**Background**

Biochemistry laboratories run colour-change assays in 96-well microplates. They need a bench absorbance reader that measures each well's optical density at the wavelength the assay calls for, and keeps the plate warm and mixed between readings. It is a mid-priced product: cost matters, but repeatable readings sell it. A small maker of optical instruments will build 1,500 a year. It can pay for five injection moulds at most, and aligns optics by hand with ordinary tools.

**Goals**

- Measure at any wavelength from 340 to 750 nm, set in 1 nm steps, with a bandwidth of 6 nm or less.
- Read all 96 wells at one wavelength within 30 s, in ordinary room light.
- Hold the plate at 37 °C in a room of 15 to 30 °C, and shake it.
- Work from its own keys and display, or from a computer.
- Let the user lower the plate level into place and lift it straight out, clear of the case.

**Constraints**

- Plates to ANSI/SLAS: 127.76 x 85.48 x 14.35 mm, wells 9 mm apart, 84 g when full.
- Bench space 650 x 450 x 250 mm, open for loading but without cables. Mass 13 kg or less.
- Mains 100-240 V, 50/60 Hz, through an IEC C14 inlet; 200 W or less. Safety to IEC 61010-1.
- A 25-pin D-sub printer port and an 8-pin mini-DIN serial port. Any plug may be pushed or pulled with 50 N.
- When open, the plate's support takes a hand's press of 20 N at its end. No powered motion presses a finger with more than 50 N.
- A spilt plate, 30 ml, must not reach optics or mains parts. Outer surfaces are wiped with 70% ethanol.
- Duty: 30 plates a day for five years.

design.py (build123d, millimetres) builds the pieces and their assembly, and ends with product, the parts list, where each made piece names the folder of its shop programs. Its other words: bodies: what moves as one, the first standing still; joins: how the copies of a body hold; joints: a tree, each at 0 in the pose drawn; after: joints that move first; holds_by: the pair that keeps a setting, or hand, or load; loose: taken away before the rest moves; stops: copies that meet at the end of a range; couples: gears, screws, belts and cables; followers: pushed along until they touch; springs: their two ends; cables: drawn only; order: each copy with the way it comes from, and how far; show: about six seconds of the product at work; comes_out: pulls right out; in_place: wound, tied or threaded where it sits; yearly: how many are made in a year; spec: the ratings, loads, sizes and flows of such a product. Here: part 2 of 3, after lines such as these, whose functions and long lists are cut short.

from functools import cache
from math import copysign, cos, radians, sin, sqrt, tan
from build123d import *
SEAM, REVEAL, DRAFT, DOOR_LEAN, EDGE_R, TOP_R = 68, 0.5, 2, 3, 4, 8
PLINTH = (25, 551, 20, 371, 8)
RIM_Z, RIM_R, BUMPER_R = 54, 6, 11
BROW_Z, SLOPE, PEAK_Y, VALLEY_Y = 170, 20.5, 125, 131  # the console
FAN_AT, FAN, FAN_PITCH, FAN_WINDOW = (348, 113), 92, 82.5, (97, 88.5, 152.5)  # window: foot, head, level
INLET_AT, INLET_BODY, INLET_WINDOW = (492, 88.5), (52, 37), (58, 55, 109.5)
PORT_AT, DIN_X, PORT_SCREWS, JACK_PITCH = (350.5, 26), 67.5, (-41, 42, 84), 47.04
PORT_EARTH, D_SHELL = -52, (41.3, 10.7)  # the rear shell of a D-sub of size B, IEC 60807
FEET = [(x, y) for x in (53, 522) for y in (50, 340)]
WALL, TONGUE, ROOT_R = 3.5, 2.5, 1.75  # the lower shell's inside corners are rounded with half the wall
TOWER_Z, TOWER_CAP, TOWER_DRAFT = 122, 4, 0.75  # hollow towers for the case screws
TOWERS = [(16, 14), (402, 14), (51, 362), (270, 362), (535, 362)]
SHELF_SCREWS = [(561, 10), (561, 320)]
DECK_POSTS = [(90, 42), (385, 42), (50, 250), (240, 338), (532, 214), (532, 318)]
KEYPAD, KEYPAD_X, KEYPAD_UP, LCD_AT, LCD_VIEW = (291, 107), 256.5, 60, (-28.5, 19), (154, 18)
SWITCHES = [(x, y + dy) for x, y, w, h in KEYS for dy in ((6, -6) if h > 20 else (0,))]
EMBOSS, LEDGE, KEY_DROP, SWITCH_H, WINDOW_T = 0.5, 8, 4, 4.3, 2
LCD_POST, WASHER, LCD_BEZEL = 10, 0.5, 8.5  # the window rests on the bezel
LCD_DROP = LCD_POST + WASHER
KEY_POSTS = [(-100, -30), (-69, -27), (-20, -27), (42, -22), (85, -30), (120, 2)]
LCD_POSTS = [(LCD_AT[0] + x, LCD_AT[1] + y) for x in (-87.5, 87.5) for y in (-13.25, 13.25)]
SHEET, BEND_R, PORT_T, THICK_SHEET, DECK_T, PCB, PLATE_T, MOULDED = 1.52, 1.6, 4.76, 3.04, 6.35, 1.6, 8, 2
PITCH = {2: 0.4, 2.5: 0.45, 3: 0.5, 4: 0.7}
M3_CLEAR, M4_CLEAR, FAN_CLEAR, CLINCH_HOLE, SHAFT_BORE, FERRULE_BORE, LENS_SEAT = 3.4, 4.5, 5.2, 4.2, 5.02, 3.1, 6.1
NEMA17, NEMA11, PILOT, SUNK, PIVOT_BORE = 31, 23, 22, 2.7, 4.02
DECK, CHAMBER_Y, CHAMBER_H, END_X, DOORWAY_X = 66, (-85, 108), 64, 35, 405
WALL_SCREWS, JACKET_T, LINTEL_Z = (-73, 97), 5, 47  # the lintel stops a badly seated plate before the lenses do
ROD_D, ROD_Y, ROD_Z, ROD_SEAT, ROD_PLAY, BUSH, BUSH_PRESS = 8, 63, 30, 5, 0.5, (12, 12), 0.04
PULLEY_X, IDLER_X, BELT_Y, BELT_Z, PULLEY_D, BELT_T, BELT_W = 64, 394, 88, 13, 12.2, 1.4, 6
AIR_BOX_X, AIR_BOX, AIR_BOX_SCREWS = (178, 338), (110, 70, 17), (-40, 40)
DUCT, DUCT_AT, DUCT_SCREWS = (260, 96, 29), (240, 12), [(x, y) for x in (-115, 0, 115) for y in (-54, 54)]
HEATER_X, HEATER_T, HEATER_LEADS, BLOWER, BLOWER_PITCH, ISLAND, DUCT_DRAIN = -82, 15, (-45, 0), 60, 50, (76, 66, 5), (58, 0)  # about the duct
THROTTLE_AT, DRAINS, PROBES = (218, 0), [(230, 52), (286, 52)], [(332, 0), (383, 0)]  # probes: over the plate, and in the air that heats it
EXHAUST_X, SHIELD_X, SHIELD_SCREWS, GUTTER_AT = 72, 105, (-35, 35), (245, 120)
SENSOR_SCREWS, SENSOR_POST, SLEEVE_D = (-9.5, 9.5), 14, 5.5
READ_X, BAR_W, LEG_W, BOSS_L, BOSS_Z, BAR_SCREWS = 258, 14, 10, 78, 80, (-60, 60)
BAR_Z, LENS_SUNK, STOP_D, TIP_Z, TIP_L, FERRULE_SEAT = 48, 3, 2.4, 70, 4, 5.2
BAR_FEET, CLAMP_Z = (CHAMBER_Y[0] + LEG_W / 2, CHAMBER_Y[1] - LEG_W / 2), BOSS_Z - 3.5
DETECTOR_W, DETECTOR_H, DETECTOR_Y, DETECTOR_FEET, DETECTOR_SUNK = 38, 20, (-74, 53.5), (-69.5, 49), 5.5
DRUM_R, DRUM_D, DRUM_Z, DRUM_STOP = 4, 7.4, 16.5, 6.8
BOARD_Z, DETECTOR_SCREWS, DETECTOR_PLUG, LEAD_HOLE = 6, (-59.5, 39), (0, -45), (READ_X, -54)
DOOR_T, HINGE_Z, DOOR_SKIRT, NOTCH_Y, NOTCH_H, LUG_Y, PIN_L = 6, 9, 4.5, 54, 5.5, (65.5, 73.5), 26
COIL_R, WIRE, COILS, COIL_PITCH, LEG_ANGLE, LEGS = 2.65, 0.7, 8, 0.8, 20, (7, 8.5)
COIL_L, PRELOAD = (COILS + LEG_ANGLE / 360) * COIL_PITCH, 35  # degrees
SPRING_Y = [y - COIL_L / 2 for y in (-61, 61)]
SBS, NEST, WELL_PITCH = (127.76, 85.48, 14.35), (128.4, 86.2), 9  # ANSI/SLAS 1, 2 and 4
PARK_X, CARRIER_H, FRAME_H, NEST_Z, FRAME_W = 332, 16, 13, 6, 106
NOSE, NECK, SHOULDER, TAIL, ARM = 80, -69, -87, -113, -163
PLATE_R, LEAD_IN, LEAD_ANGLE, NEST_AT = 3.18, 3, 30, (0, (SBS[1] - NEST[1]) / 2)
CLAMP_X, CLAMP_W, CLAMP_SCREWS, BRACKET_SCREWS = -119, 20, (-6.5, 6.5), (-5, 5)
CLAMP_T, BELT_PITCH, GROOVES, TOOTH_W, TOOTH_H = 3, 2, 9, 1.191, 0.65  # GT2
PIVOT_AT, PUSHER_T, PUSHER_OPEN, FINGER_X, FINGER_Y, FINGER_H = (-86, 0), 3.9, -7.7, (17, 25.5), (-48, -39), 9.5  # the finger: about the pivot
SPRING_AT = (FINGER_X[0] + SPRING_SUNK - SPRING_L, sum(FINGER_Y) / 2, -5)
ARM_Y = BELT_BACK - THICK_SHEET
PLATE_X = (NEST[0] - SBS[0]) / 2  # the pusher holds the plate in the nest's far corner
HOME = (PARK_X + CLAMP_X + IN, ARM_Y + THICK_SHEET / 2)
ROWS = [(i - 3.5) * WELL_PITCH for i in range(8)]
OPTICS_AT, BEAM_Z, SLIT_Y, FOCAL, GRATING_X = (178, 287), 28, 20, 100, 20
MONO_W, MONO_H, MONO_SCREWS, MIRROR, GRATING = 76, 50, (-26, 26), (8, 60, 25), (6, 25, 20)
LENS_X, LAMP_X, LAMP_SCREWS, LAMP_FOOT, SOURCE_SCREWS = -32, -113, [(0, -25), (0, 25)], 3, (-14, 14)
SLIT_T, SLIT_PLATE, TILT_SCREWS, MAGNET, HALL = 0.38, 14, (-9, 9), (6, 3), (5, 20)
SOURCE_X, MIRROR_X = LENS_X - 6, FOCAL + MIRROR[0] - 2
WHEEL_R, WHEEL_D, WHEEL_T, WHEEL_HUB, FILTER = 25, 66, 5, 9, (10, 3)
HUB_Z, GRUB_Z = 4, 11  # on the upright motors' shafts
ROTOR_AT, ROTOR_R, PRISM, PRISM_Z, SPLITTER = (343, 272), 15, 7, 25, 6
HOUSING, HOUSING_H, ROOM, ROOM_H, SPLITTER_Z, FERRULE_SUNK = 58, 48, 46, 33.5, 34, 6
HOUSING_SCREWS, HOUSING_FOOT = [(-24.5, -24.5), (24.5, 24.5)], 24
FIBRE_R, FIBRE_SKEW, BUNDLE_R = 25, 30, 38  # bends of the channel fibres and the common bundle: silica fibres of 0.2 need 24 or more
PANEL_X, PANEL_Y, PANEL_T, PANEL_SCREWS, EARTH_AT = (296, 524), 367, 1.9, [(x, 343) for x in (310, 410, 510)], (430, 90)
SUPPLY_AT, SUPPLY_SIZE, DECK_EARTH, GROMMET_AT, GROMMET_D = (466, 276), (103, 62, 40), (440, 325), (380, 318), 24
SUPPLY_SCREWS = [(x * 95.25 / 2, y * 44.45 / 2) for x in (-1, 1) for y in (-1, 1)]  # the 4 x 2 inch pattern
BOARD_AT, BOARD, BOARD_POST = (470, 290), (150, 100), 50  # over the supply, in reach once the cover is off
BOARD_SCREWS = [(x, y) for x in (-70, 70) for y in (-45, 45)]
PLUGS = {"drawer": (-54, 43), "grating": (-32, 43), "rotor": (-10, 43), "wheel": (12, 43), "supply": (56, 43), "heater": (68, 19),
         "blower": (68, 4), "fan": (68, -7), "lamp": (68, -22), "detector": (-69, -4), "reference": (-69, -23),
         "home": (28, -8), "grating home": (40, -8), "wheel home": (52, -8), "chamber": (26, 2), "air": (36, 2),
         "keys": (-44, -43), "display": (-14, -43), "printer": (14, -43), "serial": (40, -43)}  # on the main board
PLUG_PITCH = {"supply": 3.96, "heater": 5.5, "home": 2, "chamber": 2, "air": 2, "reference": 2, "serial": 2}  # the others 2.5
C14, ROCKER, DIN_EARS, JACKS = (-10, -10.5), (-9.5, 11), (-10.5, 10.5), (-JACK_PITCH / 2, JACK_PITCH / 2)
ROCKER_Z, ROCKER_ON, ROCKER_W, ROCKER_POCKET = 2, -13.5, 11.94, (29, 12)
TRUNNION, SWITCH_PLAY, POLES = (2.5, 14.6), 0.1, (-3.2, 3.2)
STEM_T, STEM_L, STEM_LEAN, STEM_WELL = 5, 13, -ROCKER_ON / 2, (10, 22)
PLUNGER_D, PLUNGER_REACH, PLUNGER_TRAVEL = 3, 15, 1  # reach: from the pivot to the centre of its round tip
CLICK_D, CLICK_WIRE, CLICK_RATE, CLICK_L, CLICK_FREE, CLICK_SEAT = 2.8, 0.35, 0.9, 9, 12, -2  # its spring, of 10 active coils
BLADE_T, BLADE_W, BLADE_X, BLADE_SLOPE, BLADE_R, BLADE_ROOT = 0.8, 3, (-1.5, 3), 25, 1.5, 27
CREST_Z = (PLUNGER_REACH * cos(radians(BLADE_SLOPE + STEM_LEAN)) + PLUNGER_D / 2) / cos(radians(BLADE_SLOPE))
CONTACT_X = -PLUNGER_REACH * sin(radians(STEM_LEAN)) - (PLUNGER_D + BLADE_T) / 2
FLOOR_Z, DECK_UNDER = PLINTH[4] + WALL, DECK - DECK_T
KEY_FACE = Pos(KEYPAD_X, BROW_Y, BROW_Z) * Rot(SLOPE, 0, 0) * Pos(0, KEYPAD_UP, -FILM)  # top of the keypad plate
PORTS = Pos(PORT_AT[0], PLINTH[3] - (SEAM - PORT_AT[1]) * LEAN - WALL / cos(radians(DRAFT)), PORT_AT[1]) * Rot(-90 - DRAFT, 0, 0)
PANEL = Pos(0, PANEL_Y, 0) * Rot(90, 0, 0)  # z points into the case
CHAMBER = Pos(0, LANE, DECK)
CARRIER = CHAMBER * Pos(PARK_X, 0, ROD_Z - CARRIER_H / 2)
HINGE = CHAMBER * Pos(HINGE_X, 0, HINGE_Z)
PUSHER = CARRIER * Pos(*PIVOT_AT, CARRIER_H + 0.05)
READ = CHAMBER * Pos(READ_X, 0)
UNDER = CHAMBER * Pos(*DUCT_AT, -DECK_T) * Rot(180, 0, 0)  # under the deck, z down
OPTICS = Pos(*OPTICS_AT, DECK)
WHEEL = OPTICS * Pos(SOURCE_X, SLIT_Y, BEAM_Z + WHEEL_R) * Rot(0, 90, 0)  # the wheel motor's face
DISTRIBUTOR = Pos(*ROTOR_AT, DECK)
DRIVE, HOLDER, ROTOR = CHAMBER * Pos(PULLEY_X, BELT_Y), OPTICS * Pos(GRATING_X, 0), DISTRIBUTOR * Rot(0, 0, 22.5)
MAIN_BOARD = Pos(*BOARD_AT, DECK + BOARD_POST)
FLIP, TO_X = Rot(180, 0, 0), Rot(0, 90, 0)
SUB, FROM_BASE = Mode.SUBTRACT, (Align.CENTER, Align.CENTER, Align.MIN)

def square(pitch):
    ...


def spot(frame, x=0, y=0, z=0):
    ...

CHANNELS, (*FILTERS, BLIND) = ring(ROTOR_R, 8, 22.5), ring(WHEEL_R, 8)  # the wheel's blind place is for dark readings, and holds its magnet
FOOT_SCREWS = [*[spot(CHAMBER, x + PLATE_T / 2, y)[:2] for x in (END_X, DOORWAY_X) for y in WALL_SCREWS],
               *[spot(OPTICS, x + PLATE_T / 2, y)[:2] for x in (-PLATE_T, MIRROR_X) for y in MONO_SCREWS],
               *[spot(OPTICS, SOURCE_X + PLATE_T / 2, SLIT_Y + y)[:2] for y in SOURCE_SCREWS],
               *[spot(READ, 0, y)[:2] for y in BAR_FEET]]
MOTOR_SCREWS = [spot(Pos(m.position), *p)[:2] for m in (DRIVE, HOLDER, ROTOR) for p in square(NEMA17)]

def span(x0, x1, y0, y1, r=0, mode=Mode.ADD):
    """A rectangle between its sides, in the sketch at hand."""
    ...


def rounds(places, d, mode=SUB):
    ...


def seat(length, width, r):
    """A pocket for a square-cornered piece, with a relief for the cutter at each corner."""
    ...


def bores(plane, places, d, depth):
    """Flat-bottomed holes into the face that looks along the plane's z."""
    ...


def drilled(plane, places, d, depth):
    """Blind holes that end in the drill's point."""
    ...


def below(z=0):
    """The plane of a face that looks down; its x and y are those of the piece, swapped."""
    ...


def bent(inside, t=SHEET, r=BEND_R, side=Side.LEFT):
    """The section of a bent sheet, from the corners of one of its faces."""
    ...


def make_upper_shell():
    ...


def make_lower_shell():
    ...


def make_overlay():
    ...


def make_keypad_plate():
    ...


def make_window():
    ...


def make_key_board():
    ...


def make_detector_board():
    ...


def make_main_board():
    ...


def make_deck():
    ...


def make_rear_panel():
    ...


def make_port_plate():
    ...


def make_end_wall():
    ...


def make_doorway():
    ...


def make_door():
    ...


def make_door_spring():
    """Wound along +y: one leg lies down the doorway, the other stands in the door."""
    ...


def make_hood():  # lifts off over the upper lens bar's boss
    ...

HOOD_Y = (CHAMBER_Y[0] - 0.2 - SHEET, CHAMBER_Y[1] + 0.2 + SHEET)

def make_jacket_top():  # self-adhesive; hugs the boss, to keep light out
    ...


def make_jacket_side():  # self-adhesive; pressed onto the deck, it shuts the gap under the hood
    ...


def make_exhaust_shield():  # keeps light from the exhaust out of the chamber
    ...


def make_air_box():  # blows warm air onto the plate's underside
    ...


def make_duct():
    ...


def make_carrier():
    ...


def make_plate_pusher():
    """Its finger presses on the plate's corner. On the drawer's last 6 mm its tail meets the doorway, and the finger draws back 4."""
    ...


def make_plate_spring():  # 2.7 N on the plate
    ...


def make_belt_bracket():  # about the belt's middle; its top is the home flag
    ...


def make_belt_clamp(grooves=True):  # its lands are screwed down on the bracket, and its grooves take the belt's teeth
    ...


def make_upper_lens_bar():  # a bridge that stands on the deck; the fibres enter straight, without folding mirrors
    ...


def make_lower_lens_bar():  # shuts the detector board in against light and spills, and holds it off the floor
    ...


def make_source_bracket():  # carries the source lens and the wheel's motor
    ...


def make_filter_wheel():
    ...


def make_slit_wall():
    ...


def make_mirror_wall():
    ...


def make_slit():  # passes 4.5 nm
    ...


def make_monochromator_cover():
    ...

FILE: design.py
def make_grating_holder():  # puts the ruled face on the motor's axis: 15 to 41 degrees give 340 to 850 nm
    ledge = BEAM_Z - GRATING[2] / 2
    with BuildPart() as holder:
        with BuildSketch(Plane.XY.offset(HUB_Z)):
            span(-GRATING[0] - 5, 8, -10, 10, 2)
            Circle(SHAFT_BORE / 2, mode=SUB)
        extrude(amount=ledge + 14 - HUB_Z)
        with BuildSketch(Plane.XY.offset(ledge)):
            span(-GRATING[0], 8, -10, 10)
        extrude(amount=14, mode=SUB)
        bores(Plane.YZ.offset(8), [(0, GRUB_Z)], 3, 8)  # set screw
        drilled(Plane.ZY.offset(GRATING[0] + 5), [(GRUB_Z, 0)], MAGNET[0] + 0.1, MAGNET[1])
    return holder.part


def make_rotor():
    with BuildPart() as rotor:
        with BuildSketch(Plane.XY.offset(HUB_Z)):
            span(-8, ROTOR_R + 6, -7, 7, 2)
            Circle(SHAFT_BORE / 2, mode=SUB)
        extrude(amount=PRISM_Z + PRISM - HUB_Z)
        with BuildSketch(Plane.XY.offset(PRISM_Z)), Locations((ROTOR_R / 2, 0)):  # a mirror against each end, and the lens against the outer one
            seat(ROTOR_R + PRISM + 0.1, PRISM + 0.1, 1.7)
        extrude(amount=PRISM, mode=SUB)
        bores(Plane.ZY.offset(8), [(GRUB_Z, 0)], 3, 8)  # set screw
    return rotor.part


SIDES = [Rot(0, 0, 90 * i) * Pos(HOUSING / 2, 0, HOUSING_H - FERRULE_SUNK / 2) * TO_X for i in range(4)]
SIDE_SCREWS, SIDE_DEPTH = [(0, side * CHANNELS[0][1]) for side in (-1, 1)], HOUSING / 2 - CHANNELS[0][0]


def make_distributor():  # set from above, in its screws' play, until the eight channels read alike
    top = Plane.XY.offset(HOUSING_H)
    with BuildPart() as housing:
        with BuildSketch():
            RectangleRounded(HOUSING, HOUSING, 3)
            rounds([(0, 0), *CHANNELS], FERRULE_BORE)
            rounds(HOUSING_SCREWS, M3_CLEAR)
        extrude(amount=HOUSING_H)
        with BuildSketch():
            RectangleRounded(ROOM, ROOM, 7)
        extrude(amount=ROOM_H, mode=SUB)
        bores(below(), [(0, 0)], 8.6, SPLITTER_Z + SPLITTER)  # centres the cube by its corners
        bores(Plane.YZ.offset(HOUSING / 2), [(0, SPLITTER_Z + SPLITTER / 2)], 4.8, HOUSING / 2)
        bores(top, CHANNELS, FERRULE_SEAT, FERRULE_SUNK)
        bores(top, HOUSING_SCREWS, 6.5, HOUSING_H - HOUSING_FOOT)
        for side in SIDES:  # set screws
            bores(Plane(side), SIDE_SCREWS, 3, SIDE_DEPTH)
    return housing.part


# ---- Bought parts, to their outside sizes

def turned(*steps, bore=0):
    """Cylinders along z: (diameter, from, to)."""
    with BuildPart() as part:
        for d, z0, z1 in steps:
            with Locations((0, 0, z0)):
                Cylinder(d / 2, z1 - z0, align=FROM_BASE)
        if bore:
            Hole(bore / 2)
    return part.part


def slab(x, y, z0, z1, r=0, at=(0, 0)):
    with BuildPart() as part:
        with BuildSketch(Plane.XY.offset(z0)):
            span(at[0] - x / 2, at[0] + x / 2, at[1] - y / 2, at[1] + y / 2, r)
        extrude(amount=z1 - z0)
    return part.part


def screw(d, length, head, high):
    return turned((d, -length, 0), (head, 0, high))


def hexagon(across, high, d):
    with BuildPart() as nut:
        with BuildSketch():
            RegularPolygon(across / 2, 6, major_radius=False)
            Circle(d / 2, mode=SUB)
        extrude(amount=high)
    return nut.part


def foot():
    with BuildPart() as part:
        Cone(10.5, 12.5, PLINTH[4], align=(Align.CENTER, Align.CENTER, Align.MAX))
    return part.part


def stepper(size, length, pitch, thread):  # NEMA face on z = 0
    with BuildPart() as body:
        add(slab(size, size, -length, 0))
        chamfer(body.edges().filter_by(Axis.Z), size / 14)
        Cylinder(PILOT / 2, 2, align=FROM_BASE)
        bores(Plane.XY, square(pitch), thread, 1.5 * thread)
        bores(Plane.XY.offset(2), [(0, 0)], 5.05, 12)
    return body.part


def shaft(length):  # 5 mm, with a flat toward +x
    return turned((5, -10, length)) - slab(2, 5, 7, length, at=(3, 0))


def pulley():
    with BuildPart() as part:
        add(turned((16, 1, BELT_Z - 4.5), (PULLEY_D, 1, BELT_Z + 3.5), (16, BELT_Z + 3.5, BELT_Z + 4.5), bore=SHAFT_BORE))
        bores(Plane.YZ.offset(8), [(0, 4.5)], 3, 8)
    return part.part


def belt():
    with BuildPart() as part:
        with BuildSketch():
            SlotCenterToCenter(IDLER_X - PULLEY_X, PULLEY_D + 2 * BELT_T)
            SlotCenterToCenter(IDLER_X - PULLEY_X, PULLEY_D, mode=SUB)
        extrude(amount=BELT_W / 2, both=True)
    return part.part


def fan(size, thick, pitch):
    with BuildPart() as part:
        with BuildSketch():
            RectangleRounded(size, size, 4)
            Circle(size / 2 - 2, mode=SUB)
            rounds(square(pitch), 4.3)
            Circle(size / 5.5)
        extrude(amount=thick)
        with BuildSketch(), PolarLocations(size / 3, 4, 45):
            Rectangle(size / 2.7, 3)
        extrude(amount=2)
        with Locations((0, 0, thick * 0.58)), PolarLocations(size / 3.6, 7):
            Box(size / 3.4, size / 5, 1, rotation=(35, 0, 0))
    return part.part


def heater():  # the air passes between its fins
    with BuildPart() as part:
        with BuildSketch():
            RectangleRounded(BLOWER, BLOWER, 4)
            rounds(square(BLOWER_PITCH), FAN_CLEAR)
            with GridLocations(0, 3, 1, 14):
                Rectangle(42, 2, mode=SUB)
        extrude(amount=HEATER_T)
    return part.part


def cased(size, screws, depth):
    """A unit with M3 threads in its base."""
    with BuildPart() as part:
        add(slab(*size[:2], 0, size[2], 2))
        bores(below(), [(y, x) for x, y in screws], 3, depth)
    return part.part


def home_sensor():  # hangs from z = 0
    with BuildPart() as part:
        add(slab(6, 25, -2.5, 0) + slab(6, 12, -11, 0) - slab(6, 5, -11, -3))
        bores(Plane.XY, [(0, y) for y in SENSOR_SCREWS], M3_CLEAR, 2.5)
    return part.part


def lens(d, edge, sag):  # flat side on z = 0
    with BuildPart() as part:
        with BuildSketch(Plane.XZ):
            with BuildLine():
                Polyline((0, edge + sag), (0, 0), (d / 2, 0), (d / 2, edge))
                TangentArc((0, edge + sag), (d / 2, edge), tangent=(1, 0))
            make_face()
        revolve(axis=Axis.Z)
    return part.part


def concave_mirror():  # its vertex at the origin, looking along -x
    return Pos(MIRROR[0] / 2 - 2) * Box(MIRROR[0] + 4, *MIRROR[1:]) - Pos(-2 * FOCAL) * Rot(0, 0, 90) * Sphere(2 * FOCAL)


def prism():  # turns light from above toward +x
    with BuildPart() as part:
        with BuildSketch(Plane.XZ):
            Polygon((-PRISM / 2, 0), (PRISM / 2, 0), (-PRISM / 2, PRISM), align=None)
        extrude(amount=PRISM / 2, both=True)
    return part.part


def microplate():
    with BuildPart() as plate:
        add(slab(*SBS[:2], 0, 2.41, PLATE_R) + slab(123.5, 81.5, 0, SBS[2], 2) - slab(120, 78, 0, 2, 2))
        bores(Plane.XY.offset(SBS[2]), [((i - 5.5) * WELL_PITCH, y) for i in range(12) for y in ROWS], 6.6, 10.9)
    return plate.part


def display():  # its board's top on z = 0
    with BuildPart() as part:
        add(slab(162.3, 27, 0, LCD_BEZEL) + slab(182, 33.5, -PCB, 0))
        bores(Plane.XY, [(x - LCD_AT[0], y - LCD_AT[1]) for x, y in LCD_POSTS], M3_CLEAR, PCB)
    return part.part


def coupler(play):
    """The section of an IEC 60320 C13 plug, with the places of the three pins."""
    with BuildSketch() as outline:
        Rectangle(23 + play, 14.5 + play)
        chamfer(outline.vertices().group_by(Axis.Y)[-1], 4.5)
        with Locations((-7, -2), (7, -2), (0, 2)):
            Rectangle(2, 4, mode=SUB)
    return outline.sketch


def inlet():  # flange under z = 0, body toward +z
    with BuildPart() as part:
        add(slab(INLET_BODY[0] + 3, INLET_BODY[1] + 3, -3, 0, 1.5) + slab(*INLET_BODY, 0, 30, 1))
        add(slab(INLET_BODY[0] + 1.2, 12, PANEL_T + 0.05, PANEL_T + 2))  # snap barbs
        with BuildSketch(Plane.XY.offset(-3)), Locations(C14):
            add(coupler(0.4))
        extrude(amount=17, mode=SUB)
        add(slab(*ROCKER_POCKET, -3, 5, at=ROCKER), mode=SUB)
        with Locations((*ROCKER, ROCKER_Z)):  # the switch's well, bearings and contact seats
            add(slab(STEM_WELL[0], ROCKER_POCKET[1], 0, STEM_WELL[1]), mode=SUB)
            Cylinder((TRUNNION[0] + SWITCH_PLAY) / 2, TRUNNION[1] + 1, rotation=(90, 0, 0), mode=SUB)
            with Locations(*[(0, y) for y in POLES]):
                add([contact_blade(), fixed_contact()], mode=SUB)
        add(slab(17, 35, -3, -2, 1, (16, 0)) - slab(15.5, 33.5, -3, -2, 1, (16, 0)), mode=SUB)  # round the fuse drawer
    return part.part


def rocker():  # pivots about y
    with BuildPart() as part:
        with BuildSketch(Plane.XZ):
            Polygon((-12.5, -5), (0, -5.5), (12.5, -8.5), (12.5, 0), (0, 3), (-12.5, 3), align=None)
        extrude(amount=ROCKER_W / 2, both=True)
        Cylinder(TRUNNION[0] / 2, TRUNNION[1], rotation=(90, 0, 0))
        with Locations(Rot(0, STEM_LEAN, 0)):  # the stem guides the plungers
            Box(STEM_T, ROCKER_W, STEM_L, align=FROM_BASE)
        bores(Plane(Rot(0, STEM_LEAN, 0)).offset(STEM_L), [(0, y) for y in POLES], PLUNGER_D + SWITCH_PLAY, STEM_L - CLICK_SEAT)
    return part.part


def rocker_plunger():  # silver-plated and greased; its spring bears on z = 0
    length = PLUNGER_REACH - CLICK_SEAT - CLICK_L
    with BuildPart() as part:
        with BuildSketch(Plane.XZ):
            with BuildLine():
                Polyline((0, length + PLUNGER_D / 2), (0, 0), (PLUNGER_D / 2, 0), (PLUNGER_D / 2, length))
                CenterArc((0, length), PLUNGER_D / 2, 0, 90)
            make_face()
        revolve(axis=Axis.Z)
    return part.part


def contact_blade():
    tip, heel = [(x, CREST_Z + abs(x) * tan(radians(BLADE_SLOPE))) for x in BLADE_X]
    with BuildPart() as part:
        with BuildSketch(Plane.XZ):
            add(bent([tip, (0, CREST_Z), heel, (heel[0], BLADE_ROOT)], BLADE_T, BLADE_R))
        extrude(amount=BLADE_W / 2, both=True)
    return part.part


def fixed_contact():
    return slab(BLADE_T, BLADE_W, PLUNGER_REACH - 1, BLADE_ROOT, at=(CONTACT_X, 0))


def cord_plug():  # goes in along +z
    return extrude(coupler(0), 17) + slab(26, 16, -26, 0, 3) + turned((11, -44, -26))


def wall_plug():  # lies along -y
    return slab(26, 34, 0, 20, 4, (0, -17)) + [slab(1.5, 16, 10, 16, at=(x, -42)) for x in (-6.35, 6.35)] + slab(4.5, 20, 2, 6.5, at=(0, -44))


def d_socket():  # flange in front of the port plate
    with BuildPart() as part:
        add(slab(53, 12.5, 0, 1, 1) + slab(*D_SHELL, -8, 0, 1))
        with BuildSketch(Plane.XY.offset(1)) as shell:
            Trapezoid(39, 8, 80)
            fillet(shell.vertices(), 2)
            for count, y in ((13, -1.42), (12, 1.42)):
                with Locations((0, y)), GridLocations(2.77, 0, count, 1):
                    Circle(0.6, mode=SUB)
        extrude(amount=5)
        bores(Plane.XY.offset(1), [(x, 0) for x in JACKS], 3.1, 1)
    return part.part


def din_socket():  # ears behind the port plate; mini-DIN 8, pins in rows of 3, 3 and 2
    face = PORT_T + 2.5
    with BuildPart() as part:
        add(turned((12, -12, face)) + slab(27, 8, -2.5, 0, 3) - turned((9.8, face - 8, face), bore=8.2))
        add(slab(2.4, 2.4, face - 8, face, at=(0, -3.8)), mode=SUB)  # keyway
        bores(Plane.XY, [(x, 0) for x in DIN_EARS], M3_CLEAR, 2.5)
        bores(Plane.XY.offset(face), [(-2.3, -1.8), (0, -1.8), (2.3, -1.8), (-2.5, 0), (0.7, 0), (2.5, 0), (-1.3, 2), (1.3, 2)], 0.9, 5)
    return part.part


def flash_lamp():  # on a foot that is screwed down from above
    with BuildPart() as part:
        add(slab(70, 40, 0, 46, 2) + slab(30, 60, 0, LAMP_FOOT, 2) + Pos(35, 0, BEAM_Z) * TO_X * turned((20, 0, 22)))
        bores(Plane.XY.offset(LAMP_FOOT), LAMP_SCREWS, M3_CLEAR, LAMP_FOOT)
    return part.part


MOTORS = [Pos(m.position) * Pos(0, 0, -DECK_T) for m in (DRIVE, HOLDER, ROTOR)]
BRACKET = CHAMBER * Pos(PARK_X + CLAMP_X, ARM_Y, BELT_Z) * Rot(-90, 0, 180)
CLAMP, IDLER = BRACKET * Pos(0, 0, THICK_SHEET), CHAMBER * Pos(IDLER_X, BELT_Y)
DISC, HALF_TURN = WHEEL * Pos(0, 0, PLATE_T + 1 + WHEEL_HUB + WHEEL_T) * FLIP, Rot(0, 0, 180)
INLET, FAN_FACE, EARTH, LAMP = PANEL * Pos(*INLET_AT), PANEL * Pos(*FAN_AT), PANEL * Pos(*EARTH_AT), OPTICS * Pos(LAMP_X, SLIT_Y)
MAINS_SWITCH = INLET * Pos(*ROCKER, ROCKER_Z)
CLICKS = [MAINS_SWITCH * Rot(0, STEM_LEAN, 0) * Pos(0, y, CLICK_SEAT) for y in POLES]  # the springs' seats in the rocker
SUPPLY, WALL_PLUG, HOOD_TOP = Pos(*SUPPLY_AT, DECK), Pos(672, -25) * Rot(0, 0, 25), CHAMBER * Pos(0, 0, CHAMBER_H + SHEET)
SENSOR, DECK_BOTTOM = HOOD_TOP * Pos(*HOME, -SENSOR_POST), CHAMBER * Pos(0, 0, -DECK_T)
EARTHS = [EARTH * Pos(0, 0, PANEL_T), Pos(*DECK_EARTH, DECK), PORTS * Pos(PORT_EARTH, 0, -PORT_T) * Rot(0, 180, 0)]  # on bare metal: the coats are masked there
LUG_T, NUT_H, M4_WASHER = 0.8, 3.2, 0.8
LUGS = [*[place * Pos(0, 0, WASHER) for place in EARTHS], EARTHS[0] * Pos(0, 0, WASHER + LUG_T + NUT_H) * HALF_TURN]  # the inlet's earth has a nut of its own
REFERENCE = DISTRIBUTOR * Pos(SPLITTER / 2, 0, SPLITTER_Z + SPLITTER / 2) * TO_X
FERRULES = [*[READ * Pos(0, y, TIP_Z + TIP_L) for y in ROWS], *[DISTRIBUTOR * Pos(*p, HOUSING_H - FERRULE_SUNK) for p in CHANNELS],
            DISTRIBUTOR * Pos(0, 0, HOUSING_H), OPTICS * Pos(-PLATE_T, -SLIT_Y, BEAM_Z) * Rot(0, -90, 0)]
HEATER = UNDER * Pos(HEATER_X, 0, DUCT[2] - ISLAND[2] - MOULDED - HEATER_T)
AIR_PROBES = [HOOD_TOP * Pos(*PROBES[0]), DECK_BOTTOM * Pos(*PROBES[1]) * FLIP]
MAGNETS = [HOLDER * Pos(-GRATING[0] - 5, 0, GRUB_Z) * TO_X, DISC * Pos(*BLIND, WHEEL_T) * FLIP]  # their outer faces
HALLS = [place * Pos(0, 0, -gap) * FLIP for place, gap in zip(MAGNETS, (4.5, 1.5))]
MAIN_KEYS = {name: KEY_FACE * Pos(*at, -KEY_DROP) for name, at in zip(("drawer key", "read key"), SWITCHES[-2:])}
GRUBS = [DRIVE * Pos(7, 0, 4.5) * TO_X, HOLDER * Pos(7, 0, GRUB_Z) * TO_X, ROTOR * HALF_TURN * Pos(7, 0, GRUB_Z) * TO_X,
         DISC * HALF_TURN * Pos(7, 0, WHEEL_T + WHEEL_HUB / 2) * TO_X]

if __name__ == "__main__":
    pan = {n: screw(3, n, 5.6, 2.4) for n in (5, 6, 8)}
    cap = {n: screw(3, n, 5.5, 3) for n in (8, 10, 12, 20, 30)}
    m4, fan_screw, small_lens, insert = screw(4, 10, 7, 4), screw(4.8, 12, 9, 2), lens(6, 1.5, 1.1), turned((5, -8, 0), bore=4)
    washer, m4_washer = turned((7, 0, WASHER), bore=3.2), turned((9, 0, M4_WASHER), bore=4.3)
    motor, air_box, door_spring, ferrule = stepper(42, 38, NEMA17, 3), make_air_box(), make_door_spring(), turned((3, -8, 0), (5, 0, 8))
    bush, rod = turned((BUSH[0] + BUSH_PRESS, 0, BUSH[1]), bore=ROD_D + 0.06), turned((ROD_D, 0, DOORWAY_X - END_X - PLATE_T + 2 * ROD_SEAT))
    assembly = Compound(children=[
        Location() * make_lower_shell(),  # Lower shell-1
        Location() * make_upper_shell(),  # Upper shell-1
        *[Pos(*p, PLINTH[4]) * foot() for p in FEET],  # Foot
        *[Pos(*p, TOWER_Z) * FLIP * insert for p in TOWERS],  # Insert
        *[Pos(*p, RIM_Z + WALL) * FLIP * insert for p in SHELF_SCREWS],  # Insert
        *[Pos(*p, TOWER_Z - TOWER_CAP) * FLIP * m4 for p in TOWERS],  # Case screw
        *[Pos(*p, RIM_Z) * FLIP * m4 for p in SHELF_SCREWS],  # Case screw
        KEY_FACE * make_overlay(),  # Overlay-1
        KEY_FACE * make_keypad_plate(),  # Keypad plate-1
        KEY_FACE * Pos(*LCD_AT) * make_window(),  # Window-1
        KEY_FACE * Pos(*LCD_AT, -LCD_DROP) * display(),  # Display-1
        KEY_FACE * Pos(0, 0, -KEY_DROP - PCB) * make_key_board(),  # Key board-1
        *[place * (slab(6, 6, 0, 3.5) - turned((3.6, 2, 4))) for place in MAIN_KEYS.values()],  # Key switch
        *[place * turned((3.5, 2.25, SWITCH_H)) for place in MAIN_KEYS.values()],  # Key plunger
        *[KEY_FACE * Pos(*p) * FLIP * turned((CLINCH_HOLE, 0, KEY_DROP), bore=3) for p in KEY_POSTS],  # Key standoff
        *[KEY_FACE * Pos(*p) * FLIP * turned((CLINCH_HOLE, 0, LCD_POST), bore=3) for p in LCD_POSTS],  # Display standoff
        *[KEY_FACE * Pos(*p, -LCD_DROP) * washer for p in LCD_POSTS],  # Display washer
        *[KEY_FACE * Pos(*p, -KEY_DROP - PCB) * FLIP * pan[5] for p in KEY_POSTS],  # Key board screw
        *[KEY_FACE * Pos(*p, -LCD_DROP - PCB) * FLIP * pan[6] for p in LCD_POSTS],  # Display screw
        PORTS * make_port_plate(),  # Port plate-1
        PORTS * d_socket(),  # Printer socket-1
        PORTS * Pos(DIN_X, 0, -PORT_T) * din_socket(),  # Serial socket-1
        *[PORTS * Pos(x, 0, 1) * (hexagon(4.75, 4.8, 2.8) + turned((3, -5, 0))) for x in JACKS],  # Jack screw

        *[PORTS * Pos(DIN_X + x, 0, -PORT_T - 2.5) * FLIP * pan[6] for x in DIN_EARS],  # Socket screw
        *[PORTS * Pos(x, 0, WALL) * pan[8] for x in PORT_SCREWS],  # Port screw
        MAIN_BOARD * make_main_board(),  # Main board-1
        *[MAIN_BOARD * Pos(*p, -BOARD_POST) * (hexagon(5.5, BOARD_POST, 3) + turned((3, -6, BOARD_POST - 8))) for p in BOARD_SCREWS],  # Board pillar
        *[MAIN_BOARD * Pos(*p, PCB) * pan[6] for p in BOARD_SCREWS],  # Board screw
        Pos(0, 0, DECK) * make_deck(),  # Deck-1
        *[Pos(*p, DECK_UNDER - TOWER_CAP) * FLIP * m4_washer for p in DECK_POSTS],  # Deck washer
        *[Pos(*p, DECK_UNDER - TOWER_CAP - M4_WASHER) * FLIP * m4 for p in DECK_POSTS],  # Deck screw
        *[Pos(*p, DECK_UNDER) * FLIP * cap[12] for p in FOOT_SCREWS],  # Mounting screw
        Pos(*GROMMET_AT, DECK) * turned((GROMMET_D - 0.2, -8, 0), (GROMMET_D + 0.8, -8, -DECK_T - 0.1), (GROMMET_D + 4, 0, 2), bore=21),  # Grommet-1
        *[place * motor for place in MOTORS],  # Motor
        *[Pos(0, 0, -DECK_T) * place * shaft(24) for place in (DRIVE, HOLDER, ROTOR * HALF_TURN)],  # Motor shaft
        *[Pos(*p, DECK) * cap[10] for p in MOTOR_SCREWS],  # Motor screw
        *[place * turned((3, -5, 0)) for place in GRUBS],  # Set screw
        Location() * make_rear_panel(),  # Rear panel-1
        *[Pos(*p, DECK_UNDER - PANEL_T) * FLIP * screw(4, 8, 7, 4) for p in PANEL_SCREWS],  # Panel screw
        FAN_FACE * Pos(0, 0, PANEL_T) * fan(FAN, 25, FAN_PITCH),  # Fan-1
        *[FAN_FACE * Pos(*p) * FLIP * fan_screw for p in square(FAN_PITCH)],  # Fan screw
        INLET * inlet(),  # Mains inlet-1
        MAINS_SWITCH * rocker(),  # Mains rocker-1
        *[place * turned((CLICK_D, 0, CLICK_L), bore=CLICK_D - 2 * CLICK_WIRE) for place in CLICKS],  # Rocker spring
        *[place * Pos(0, 0, CLICK_L) * rocker_plunger() for place in CLICKS],  # Rocker plunger
        *[MAINS_SWITCH * Pos(0, y) * contact_blade() for y in POLES],  # Contact blade
        *[MAINS_SWITCH * Pos(0, y) * fixed_contact() for y in POLES],  # Fixed contact
        INLET * Pos(*C14, -3) * cord_plug(),  # Cord plug-1
        WALL_PLUG * wall_plug(),  # Wall plug-1
        EARTH * turned((4, 0, 12)),  # Earth stud-1
        *[place * (turned((8, 0, LUG_T), bore=4.3) + slab(12, 4, 0, LUG_T, at=(9, 0))) for place in LUGS],  # Earth lug
        *[place * turned((8, 0, WASHER), bore=4.3) for place in EARTHS],  # Earth washer
        *[place * Pos(0, 0, LUG_T) * hexagon(7, NUT_H, 4) for place in LUGS[::3]],  # Earth nut
        *[place * Pos(0, 0, LUG_T) * m4_washer for place in LUGS[1:3]],  # Lug washer
        *[place * Pos(0, 0, LUG_T + M4_WASHER) * screw(4, 6, 7, 4) for place in LUGS[1:3]],  # Earth screw
        SUPPLY * cased(SUPPLY_SIZE, SUPPLY_SCREWS, 4.5),  # Power supply-1
        *[SUPPLY * Pos(*p, -DECK_T) * FLIP * cap[10] for p in SUPPLY_SCREWS],  # Supply screw
        HEATER * heater(),  # Heater-1
        UNDER * make_duct(),  # Duct-1
        *[UNDER * Pos(*p, MOULDED) * washer for p in DUCT_SCREWS],  # Duct washer
        *[UNDER * Pos(*p, MOULDED + WASHER) * cap[8] for p in DUCT_SCREWS],  # Duct screw
        HEATER * Pos(0, 0, HEATER_T + MOULDED) * fan(BLOWER, 15, BLOWER_PITCH),  # Blower-1
        *[HEATER * Pos(*p) * FLIP * screw(4.8, 32, 9.1, 4) for p in square(BLOWER_PITCH)],  # Blower screw
        *[CHAMBER * Pos(x, 0) * air_box for x in AIR_BOX_X],  # Air box
        *[CHAMBER * Pos(x, y, MOULDED) * washer for x in AIR_BOX_X for y in AIR_BOX_SCREWS],  # Air box washer
        *[CHAMBER * Pos(x, y, MOULDED + WASHER) * cap[8] for x in AIR_BOX_X for y in AIR_BOX_SCREWS],  # Air box screw
        CHAMBER * Pos(SHIELD_X, 0) * make_exhaust_shield(),  # Exhaust shield-1
        *[CHAMBER * Pos(SHIELD_X, y, SHEET) * pan[6] for y in SHIELD_SCREWS],  # Shield screw
        READ * Pos(0, 0, BOARD_Z) * make_detector_board(),  # Detector board-1
        *[READ * Pos(0, y, BOARD_Z) * FLIP * pan[6] for y in DETECTOR_SCREWS],  # Detector screw
        READ * make_lower_lens_bar(),  # Lower lens bar-1
        *[READ * Pos(0, y, DRUM_Z) * (Sphere(DRUM_R) & Cylinder(DRUM_D / 2, 3 * DRUM_R)) for y in ROWS],  # Collecting lens
        *[READ * Pos(0, y, DETECTOR_H - DETECTOR_SUNK) * cap[20] for y in DETECTOR_FEET],  # Lens bar screw
        READ * make_upper_lens_bar(),  # Upper lens bar-1
        *[READ * Pos(0, y, BAR_Z + LENS_SUNK) * FLIP * small_lens for y in ROWS],  # Channel lens
        CHAMBER * Pos(END_X, 0) * make_end_wall(),  # End wall-1
        CHAMBER * Pos(DOORWAY_X, 0) * make_doorway(),  # Doorway-1
        CHAMBER * Pos(END_X, 0) * make_hood(),  # Hood-1
        *[HOOD_TOP * Pos(x + PLATE_T / 2, y) * pan[6] for x in (END_X, DOORWAY_X) for y in WALL_SCREWS],  # Hood screw
        *[HOOD_TOP * Pos(READ_X, y) * pan[6] for y in BAR_SCREWS],  # Hood screw
        HOOD_TOP * make_jacket_top(),  # Jacket top-1
        *[CHAMBER * Pos(0, y) * Rot(90, 0, 0) * make_jacket_side() for y in (HOOD_Y[0], HOOD_Y[1] + JACKET_T)],  # Jacket side
        *[place * turned((10, 0, 3), (SLEEVE_D - 0.2, -3, 0), (2.5, -14, 0)) for place in AIR_PROBES],  # Air probe
        SENSOR * home_sensor(),  # Home sensor-1
        *[place * turned((8, 0, 1.5), (SLEEVE_D + 0.2, -7, 0), bore=4.2) for place in (HOOD_TOP * Pos(*HOME), DECK_BOTTOM * Pos(*LEAD_HOLE) * FLIP)],  # Lead sleeve
        *[SENSOR * Pos(0, y, SENSOR_POST) * FLIP * turned((CLINCH_HOLE, 0, SENSOR_POST), bore=3) for y in SENSOR_SCREWS],  # Sensor standoff
        *[SENSOR * Pos(0, y, -2.5) * FLIP * pan[6] for y in SENSOR_SCREWS],  # Sensor screw
        HINGE * make_door(),  # Door-1
        *[HINGE * Pos(0, y) * door_spring for y in SPRING_Y],  # Door spring
        *[HINGE * Pos(0, side * LUG_Y[1]) * Rot(side * 90, 0, 0) * turned((3, 0, PIN_L)) for side in (-1, 1)],  # Hinge pin
        *[CHAMBER * Pos(END_X + PLATE_T - ROD_SEAT, y, ROD_Z) * TO_X * rod for y in (-ROD_Y, ROD_Y)],  # Guide rod
        CARRIER * make_carrier(),  # Carrier-1
        *[CARRIER * Pos(x, y, CARRIER_H / 2) * TO_X * bush for x, y in ((SHOULDER - BUSH[1], -ROD_Y), (SHOULDER - BUSH[1], ROD_Y), (ARM, ROD_Y))],  # Bush
        PUSHER * make_plate_pusher(),  # Plate pusher-1
        PUSHER * Pos(SPRING_AT) * TO_X * make_plate_spring(),  # Plate spring-1
        CARRIER * Pos(*PIVOT_AT, CARRIER_H) * turned((3, -7, 0), (3.97, 0, 4), (7, 4, 7)),  # Pivot screw-1
        CARRIER * Pos(PLATE_X, 0, NEST_Z) * microplate(),  # Microplate-1
        BRACKET * make_belt_bracket(),  # Belt bracket-1
        *[BRACKET * Pos(x, ROD_Z - BELT_Z, THICK_SHEET) * cap[8] for x in BRACKET_SCREWS],  # Bracket screw
        CLAMP * make_belt_clamp(),  # Belt clamp-1
        *[CLAMP * Pos(0, z, CLAMP_T) * pan[6] for z in CLAMP_SCREWS],  # Clamp screw
        DRIVE * pulley(),  # Pulley-1
        IDLER * turned((10, 0, BELT_Z - 4.6), (8, 0, BELT_Z + 4.6), bore=5.1),  # Idler hub-1
        IDLER * turned((16, BELT_Z - 4.5, BELT_Z - 3.5), (PULLEY_D, BELT_Z - 4, BELT_Z + 4), (16, BELT_Z + 3.5, BELT_Z + 4.5), bore=8.05),  # Idler-1
        IDLER * Pos(0, 0, BELT_Z + 4.6) * screw(5, 35, 8.5, 5),  # Idler bolt-1
        IDLER * Pos(0, 0, -DECK_T) * FLIP * turned((10, 0, 1), bore=5.3),  # Idler washer-1
        IDLER * Pos(0, 0, -DECK_T - 1) * FLIP * (hexagon(8, 4.7, 5) + turned((7.5, 4.7, 6.2), bore=5)),  # Idler nut-1
        CHAMBER * Pos((PULLEY_X + IDLER_X) / 2, BELT_Y, BELT_Z) * belt(),  # Belt-1
        LAMP * flash_lamp(),  # Flash lamp-1
        *[LAMP * Pos(*p, LAMP_FOOT) * cap[8] for p in LAMP_SCREWS],  # Lamp screw
        OPTICS * Pos(SOURCE_X, SLIT_Y) * make_source_bracket(),  # Source bracket-1
        OPTICS * Pos(SOURCE_X + PLATE_T - 4, SLIT_Y, BEAM_Z) * TO_X * lens(12.7, 2, 3.5),  # Source lens-1
        WHEEL * stepper(28, 32, NEMA11, 2.5),  # Wheel motor-1
        WHEEL * HALF_TURN * shaft(20),  # Wheel shaft-1
        *[WHEEL * Pos(*p, PLATE_T - SUNK) * screw(2.5, 8, 4.5, 2.5) for p in square(NEMA11)],  # Wheel motor screw
        DISC * make_filter_wheel(),  # Filter wheel-1
        *[DISC * Pos(*p, WHEEL_T) * turned((FILTER[0], -FILTER[1], 0)) for p in FILTERS],  # Filter
        OPTICS * Pos(-PLATE_T, 0) * make_slit_wall(),  # Slit wall-1
        OPTICS * Pos(0, SLIT_Y, BEAM_Z) * make_slit(),  # Slit-1
        OPTICS * Pos(MIRROR_X, 0) * make_mirror_wall(),  # Mirror wall-1
        OPTICS * Pos(FOCAL, 0, BEAM_Z) * concave_mirror(),  # Concave mirror-1
        *[OPTICS * Pos(MIRROR_X + PLATE_T, 0, BEAM_Z + z) * TO_X * turned((3, -6, 0)) for z in TILT_SCREWS],  # Tilt screw
        HOLDER * make_grating_holder(),  # Grating holder-1
        HOLDER * Pos(-GRATING[0] / 2, 0, BEAM_Z) * Box(*GRATING),  # Grating-1
        *[place * turned((MAGNET[0], 0, MAGNET[1])) for place in MAGNETS],  # Magnet
        *[place * turned((HALL[0], 0, HALL[1])) for place in HALLS],  # Hall sensor
        OPTICS * Pos(-PLATE_T, 0) * make_monochromator_cover(),  # Monochromator cover-1
        *[OPTICS * Pos(x + PLATE_T / 2, y, MONO_H + SHEET) * pan[6] for x in (-PLATE_T, MIRROR_X) for y in MONO_SCREWS],  # Cover screw
        ROTOR * make_rotor(),  # Rotor-1
        *[ROTOR * Pos(x, 0, PRISM_Z) * Rot(0, 0, turn) * prism() for x, turn in ((0, 0), (ROTOR_R, 180))],  # Rotor mirror
        ROTOR * Pos(ROTOR_R - PRISM / 2 - 1.5, 0, PRISM_Z) * slab(3, PRISM, 0, PRISM),  # Rotor lens-1
        DISTRIBUTOR * make_distributor(),  # Distributor-1
        *[DISTRIBUTOR * Pos(*p, HOUSING_FOOT) * cap[30] for p in HOUSING_SCREWS],  # Distributor screw
        DISTRIBUTOR * Pos(0, 0, SPLITTER_Z) * slab(SPLITTER, SPLITTER, 0, SPLITTER),  # Beam splitter-1
        REFERENCE * turned((4.7, 0, 6)),
        *[place * turned((3, -TIP_L, 0), (5, 0, 8)) for place in FERRULES[:8]],  # Channel ferrule
        *[place * ferrule for place in FERRULES[8:]],  # Fibre ferrule
        *[READ * Pos(2.5 + 4, y, CLAMP_Z) * TO_X * turned((3, -4, 0)) for y in ROWS],  # Channel screw
        *[DISTRIBUTOR * side * Pos(*p, 2.5 + 12 - SIDE_DEPTH) * turned((3, -12, 0)) for side in SIDES for p in SIDE_SCREWS],  # Fibre screw
    ])

UP, DOWN, LEFT, RIGHT, FRONT, REAR = (0, 0, 1), (0, 0, -1), (-1, 0, 0), (1, 0, 0), (0, -1, 0), (0, 1, 0)
KEY_UP, PORT_OUT = (0, -sin(radians(SLOPE)), cos(radians(SLOPE))), (0, cos(radians(DRAFT)), -sin(radians(DRAFT)))
BEIGE, BLACK, ALUMINIUM = "#d8d2bb plastic", "#17181a anodised", "aluminium"
BAR, BENT, SPRING = "aluminium 6061-T6", "aluminium 5052-H32", "stainless spring steel 301"


def each(name, count, first=1):
    return [f"{name}-{i}" for i in range(first, first + count)]


def back(way):
    return tuple(-v for v in way)


def put(what, way, travel=40):
    return {"put": [what] if isinstance(what, str) else what, "from": way, "travel": travel}


def group(name, way, travel, *steps):
    """Built aside, and then put in as one."""
    return [{"group": name, "steps": [{"put": [steps[0]]}, *steps[1:]]}, put("@" + name, way, travel)]


def made(name, material, finish, **more):
    return {name: {"folder": name.lower().replace(" ", "_"), "material": material, "finish": finish, **more}}


def unit(name, finish, material, grams, **more):
    return {"bought": name, "finish": finish, "material": material, "grams": grams, **more}


def threads(d, places, z0, z1, male=False):
    return [{"male": male, "d": d, "pitch": PITCH[d], "from": [*p, z0], "to": [*p, z1]} for p in places]


def cable(d, finish, *points):
    return {"d": d, "finish": finish, "through": [["frame", *p] for p in points]}


def loom(plug, *points, cores=2, wire=1.2):
    """Wires side by side, from the pins of a plug on the main board."""
    (x, y), pitch, wires = PLUGS[plug], PLUG_PITCH.get(plug, 2.5), []
    for i, colour in enumerate(("red", "black", "yellow", "blue")[:cores]):
        step = i - (cores - 1) / 2
        pin = spot(MAIN_BOARD, x, y + pitch * step, PCB) if abs(x) > 60 else spot(MAIN_BOARD, x + pitch * step, y, PCB)
        aside = [(tuple(Vector(p) + Vector(*[w == 0 for w in way]).normalized() * step * (wire + 0.2)), way) for p, way in points]
        wires.append(cable(wire, f"{colour} rubber", (pin, UP), *aside))
    return wires


def spin(name, frame, axis=UP):
    return {"name": name, "type": "hinge", "on": "frame", "moves": name, "at": spot(frame), "axis": axis}


OVER_BOARD, SKEW = DECK + BOARD_POST + 28, Rot(0, 0, -FIBRE_SKEW)
DROP = [((405, GROMMET_AT[1], OVER_BOARD), LEFT), ((*GROMMET_AT, DECK + 30), DOWN), ((*GROMMET_AT, DECK_UNDER - 4), DOWN)]
TO_LAMP = [((400, 237, OVER_BOARD), LEFT), ((300, 237, 125), LEFT), ((180, 237, 95), LEFT)]
TO_CONSOLE = [((400, 230, OVER_BOARD + 6), FRONT)]
TO_DUCT = [*DROP, ((385, 230, 35), FRONT)]
STEPPER, SMALL_STEPPER = "stepper motor NEMA 17 x 38, 0.9 deg, 24 V 4 W, 0.36 Nm", "stepper motor NEMA 11 x 32, 24 V 2 W"
MAINS = f"IEC C14 snap-in inlet 250 V with two-pole switch (plunger springs {CLICK_RATE} N/mm, free length {CLICK_FREE}) and two 4 A T fuses"
IDLER_NAME = "GT2 idler, 20 teeth, ball bearing on a stand"
CLICK_PAIRS, STEM_WAY = [[f"Rocker plunger-{i}", f"Contact blade-{i}"] for i in (1, 2)], tuple(Plane(CLICKS[0]).z_dir)
TACTILE = "tactile switch 6 x 6 x 4.3, 1.3 N, 12 V 50 mA"
TIPS = [(spot(HINGE * Pos(0, y), -COIL_R, 0, -LEGS[0]), spot(HINGE * Pos(0, y) * Rot(0, LEG_ANGLE, 0), -COIL_R, COIL_L, LEGS[1])) for y in SPRING_Y]
FIRST_COLUMN = READ_X - PARK_X - PLATE_X + 5.5 * WELL_PITCH
DOOR_OPEN, KEY_TRAVEL = 89.5, 0.25
FEED = 20 * BELT_PITCH / 360  # mm of drawer a degree of its motor: 20 teeth at 2 mm

product = {
    "name": "Absorbance microplate reader, 96-well",
    "yearly": 1500,
    "pieces": {
        **made("Lower shell", "PC-ABS V0", BEIGE), **made("Upper shell", "PC-ABS V0", BEIGE),
        **made("Air box", "PC V0", "black plastic"), **made("Duct", "PBT-GF30 V0", "black plastic"),
        **made("Jacket top", "foam", "black rubber"), **made("Jacket side", "foam", "black rubber"),
        **made("Overlay", "PET", "#8f918c plastic", flexible=True), **made("Window", "PC", "clear"),
        **made("Keypad plate", BENT, BLACK), **made("Port plate", BENT, ALUMINIUM),
        **made("Deck", BENT, BLACK), **made("Rear panel", "galvanised steel DX51D", "#17181a paint"), **made("Hood", BENT, BLACK),
        **made("Exhaust shield", BENT, BLACK), **made("Monochromator cover", BENT, BLACK),
        **made("Belt bracket", BENT, ALUMINIUM), **made("Belt clamp", BAR, ALUMINIUM),
        **made("Plate spring", SPRING, "stainless steel"), **made("Slit", SPRING, "stainless steel"),
        **made("Door spring", SPRING, "stainless steel", flexible=True),
        **{name: piece for n in ("End wall", "Doorway", "Door", "Carrier", "Upper lens bar", "Lower lens bar", "Source bracket", "Filter wheel",
                                 "Slit wall", "Mirror wall", "Grating holder", "Rotor", "Distributor", "Plate pusher") for name, piece in made(n, BAR, BLACK).items()},
        **made("Main board", "FR4", "green plastic"), **made("Key board", "FR4", "green plastic"), **made("Detector board", "FR4", "green plastic"),
        **{name: {"bought": size} for size, names in {
            "FOOT 25x8": ["Foot"], "INSERT M4x8": ["Insert"], "ISO4762 M4x10": ["Case screw", "Deck screw"], "ISO4762 M4x8": ["Panel screw"], "ISO4762 M4x6": ["Earth screw"],
            "ISO4762 M3x8": ["Duct screw", "Air box screw", "Bracket screw", "Lamp screw"], "ISO4762 M3x10": ["Motor screw", "Supply screw"],
            "ISO4762 M3x12": ["Mounting screw"], "ISO4762 M3x20": ["Lens bar screw"], "ISO4762 M3x30": ["Distributor screw"], "ISO4762 M2.5x8": ["Wheel motor screw"],
            "ISO7045 M3x6": ["Display screw", "Socket screw", "Shield screw", "Hood screw", "Sensor screw", "Clamp screw", "Cover screw", "Board screw", "Detector screw"],
            "ISO7045 M3x5": ["Key board screw"], "ISO7045 M3x8": ["Port screw"], "ISO4026 M3x5": ["Set screw"], "ISO4026 M3x4": ["Channel screw"], "ISO4026 M3x12": ["Fibre screw"],
            "ISO7089 M3": ["Duct washer", "Air box washer"], "ISO7089 M4": ["Deck washer", "Lug washer"], "MAGNET 6x3": ["Magnet"], "TAPPING 4.8x32": ["Blower screw"], "STANDOFF M3x4": ["Key standoff"],
            "STANDOFF M3x10": ["Display standoff"], "STANDOFF M3x14": ["Sensor standoff"], "STUD M4x12": ["Earth stud"], "ISO4032 M4": ["Earth nut"],
            "ISO4762 M5x35": ["Idler bolt"], "ISO7089 M5": ["Idler washer"], "ISO7040 M5": ["Idler nut"], "NYLON M3": ["Display washer"], "ISO2338 3x26": ["Hinge pin"]}.items() for name in names},
        "Fan screw": unit("wafer-head fan screw 4.8 x 12", "blackened steel", "steel", 2, threads=[{"male": True, "d": 4.8, "pitch": -1.6, "from": [0, 0, 0], "to": [0, 0, -12]}]),
        "Pivot screw": unit("shoulder screw 4 x 4, M3", "stainless steel", "stainless steel 303", 1.5, threads=threads(3, [(0, 0)], 0, -7, True)),
        "Tilt screw": unit("nylon-tipped set screw M3x6", "stainless steel", "stainless steel 303", 0.3, threads=threads(3, [(0, 0)], 0, -6, True)),
        "Board pillar": unit("hex pillar M3 x 50, male and female", "zinc steel", "steel", 10,
                             threads=threads(3, [(0, 0)], 0, -6, True) + threads(3, [(0, 0)], BOARD_POST, BOARD_POST - 8)),
        "Display": unit("LCD module 2 x 40, 5 V 1 W, green LED backlight", "#4d6b16 plastic", "glass", 80),
        "Key switch": unit(TACTILE, "black plastic", "PA6", 0.2), "Key plunger": unit(TACTILE, "black plastic", "PA6", 0.05),
        "Printer socket": unit("D-sub 25 socket, panel mount", "zinc steel", "steel", 12),
        "Serial socket": unit("mini-DIN 8 socket, panel mount", "black plastic", "PBT-GF30", 5),
        "Jack screw": unit("D-sub jack screw M3x5", "zinc steel", "steel", 1, threads=threads(3, [(0, 0)], 0, -5, True)),
        "Grommet": unit("snap bushing 24 mm", "black plastic", "PA6", 2),
        "Motor": unit(STEPPER, "blackened steel", "steel", 260, threads=threads(3, square(NEMA17), 0, -4.5)),
        "Motor shaft": unit(STEPPER, "steel", "steel", 5),
        "Wheel motor": unit(SMALL_STEPPER, "blackened steel", "steel", 100, threads=threads(2.5, square(NEMA11), 0, -3.75)),
        "Wheel shaft": unit(SMALL_STEPPER, "steel", "steel", 5),
        "Fan": unit("fan 92 x 25, 24 V 2 W", "black plastic", "PBT-GF30", 100),
        "Blower": unit("fan 60 x 15, 24 V 1.5 W", "black plastic", "PBT-GF30", 35),
        "Mains inlet": unit(MAINS, "black plastic", "PA6 V0", 53), "Mains rocker": unit(MAINS, "black plastic", "PA6 V0", 3),
        "Rocker plunger": unit(MAINS, "silver", "brass", 0.5), "Contact blade": unit(MAINS, "silver", "brass", 0.3), "Fixed contact": unit(MAINS, "silver", "brass", 0.3),
        "Rocker spring": unit(MAINS, "stainless steel", SPRING, 0.07),
        "Cord plug": unit("IEC C13 plug of the mains cord", "#b9b2a6 plastic", "PVC", 25),
        "Wall plug": unit("earthed mains plug of the cord", "#b9b2a6 plastic", "PVC", 35),
        "Earth lug": unit("ring terminal M4", "zinc steel", "copper", 0.5),
        "Earth washer": unit("serrated lock washer M4, DIN 6798 A", "zinc steel", "steel", 0.2),
        "Power supply": unit("enclosed power supply 90-264 V to 24 V 200 W", ALUMINIUM, "aluminium", 300, threads=threads(3, SUPPLY_SCREWS, 0, 4.5)),
        "Heater": unit("finned PTC air heater for a 60 mm fan, 24 V 100 W, with thermostat and thermal fuse", ALUMINIUM, "aluminium", 70),
        "Air probe": unit("flanged NTC air probe 10k, with leads", "black plastic", "PA6", 2),
        "Lead sleeve": unit("flanged rubber sleeve for a 5.5 mm hole", "black rubber", "rubber", 0.2),
        "Home sensor": unit("slotted optical switch 5 V, with leads", "black plastic", "PC", 2),
        "Hall sensor": unit("Hall sensor in a 5 x 20 barrel, 5 V, with leads", "black plastic", "PBT-GF30", 2),
        "Guide rod": unit("hardened ground shaft 8 h6 x 372", "steel", "stainless steel 420", 147),
        "Bush": unit("sintered bronze bush 8 x 12 x 12", "bronze", "sintered bronze", 5),  # its bore closes by 0.02 in the seat
        "Pulley": unit("GT2 pulley, 20 teeth, bore 5", ALUMINIUM, "aluminium", 6, threads=[{"male": False, "d": 3, "pitch": 0.5, "from": [8, 0, 4.5], "to": [2.5, 0, 4.5]}]),
        "Idler hub": unit(IDLER_NAME, "steel", "steel", 5), "Idler": unit(IDLER_NAME, ALUMINIUM, "aluminium", 3),
        "Belt": unit("GT2 toothed belt 6 x 700", "black rubber", "rubber CR", 8),
        "Microplate": unit("96-well microplate, flat bottom", "clear", "PS", 55, prop=True),
        "Flash lamp": unit("xenon flash lamp module 24 V 5 W", ALUMINIUM, "aluminium", 170),
        "Source lens": unit("fused silica lens 12.7, f 16", "clear", "glass", 1),
        "Channel lens": unit("plano-convex fused silica lens 6, f 10", "clear", "glass", 0.2),
        "Collecting lens": unit("fused silica drum lens 7.4, R4, f 6.3", "clear", "glass", 0.6),
        "Filter": unit("order-sorting glass filter 10 x 3", "clear", "glass", 0.6),
        "Concave mirror": unit("concave mirror 60 x 25, f 100", "chrome", "glass", 32),
        "Grating": unit("plane grating 25 x 20, 1500 lines a mm", "chrome", "glass", 7),
        "Rotor mirror": unit("right-angle mirror 7", "chrome", "glass", 0.4),
        "Rotor lens": unit("fused silica lens f 6.8 in a 7 mm cell", "clear", "glass", 0.3),
        "Beam splitter": unit("beam splitter cube 6, 10:90", "clear", "glass", 0.5),
        "Reference photodiode": unit("silicon photodiode TO-18, with a screened lead", "steel", "steel", 0.5),
        "Channel ferrule": unit("3 x 4 ferrule of a silica fibre bundle", "stainless steel", "stainless steel 303", 1.3),  # its tip 19 from the lens

        "Fibre ferrule": unit("3 x 8 ferrule of a silica fibre bundle", "stainless steel", "stainless steel 303", 1.5),  # the tenth is the exit slit, 0.7 x 1.3
    },
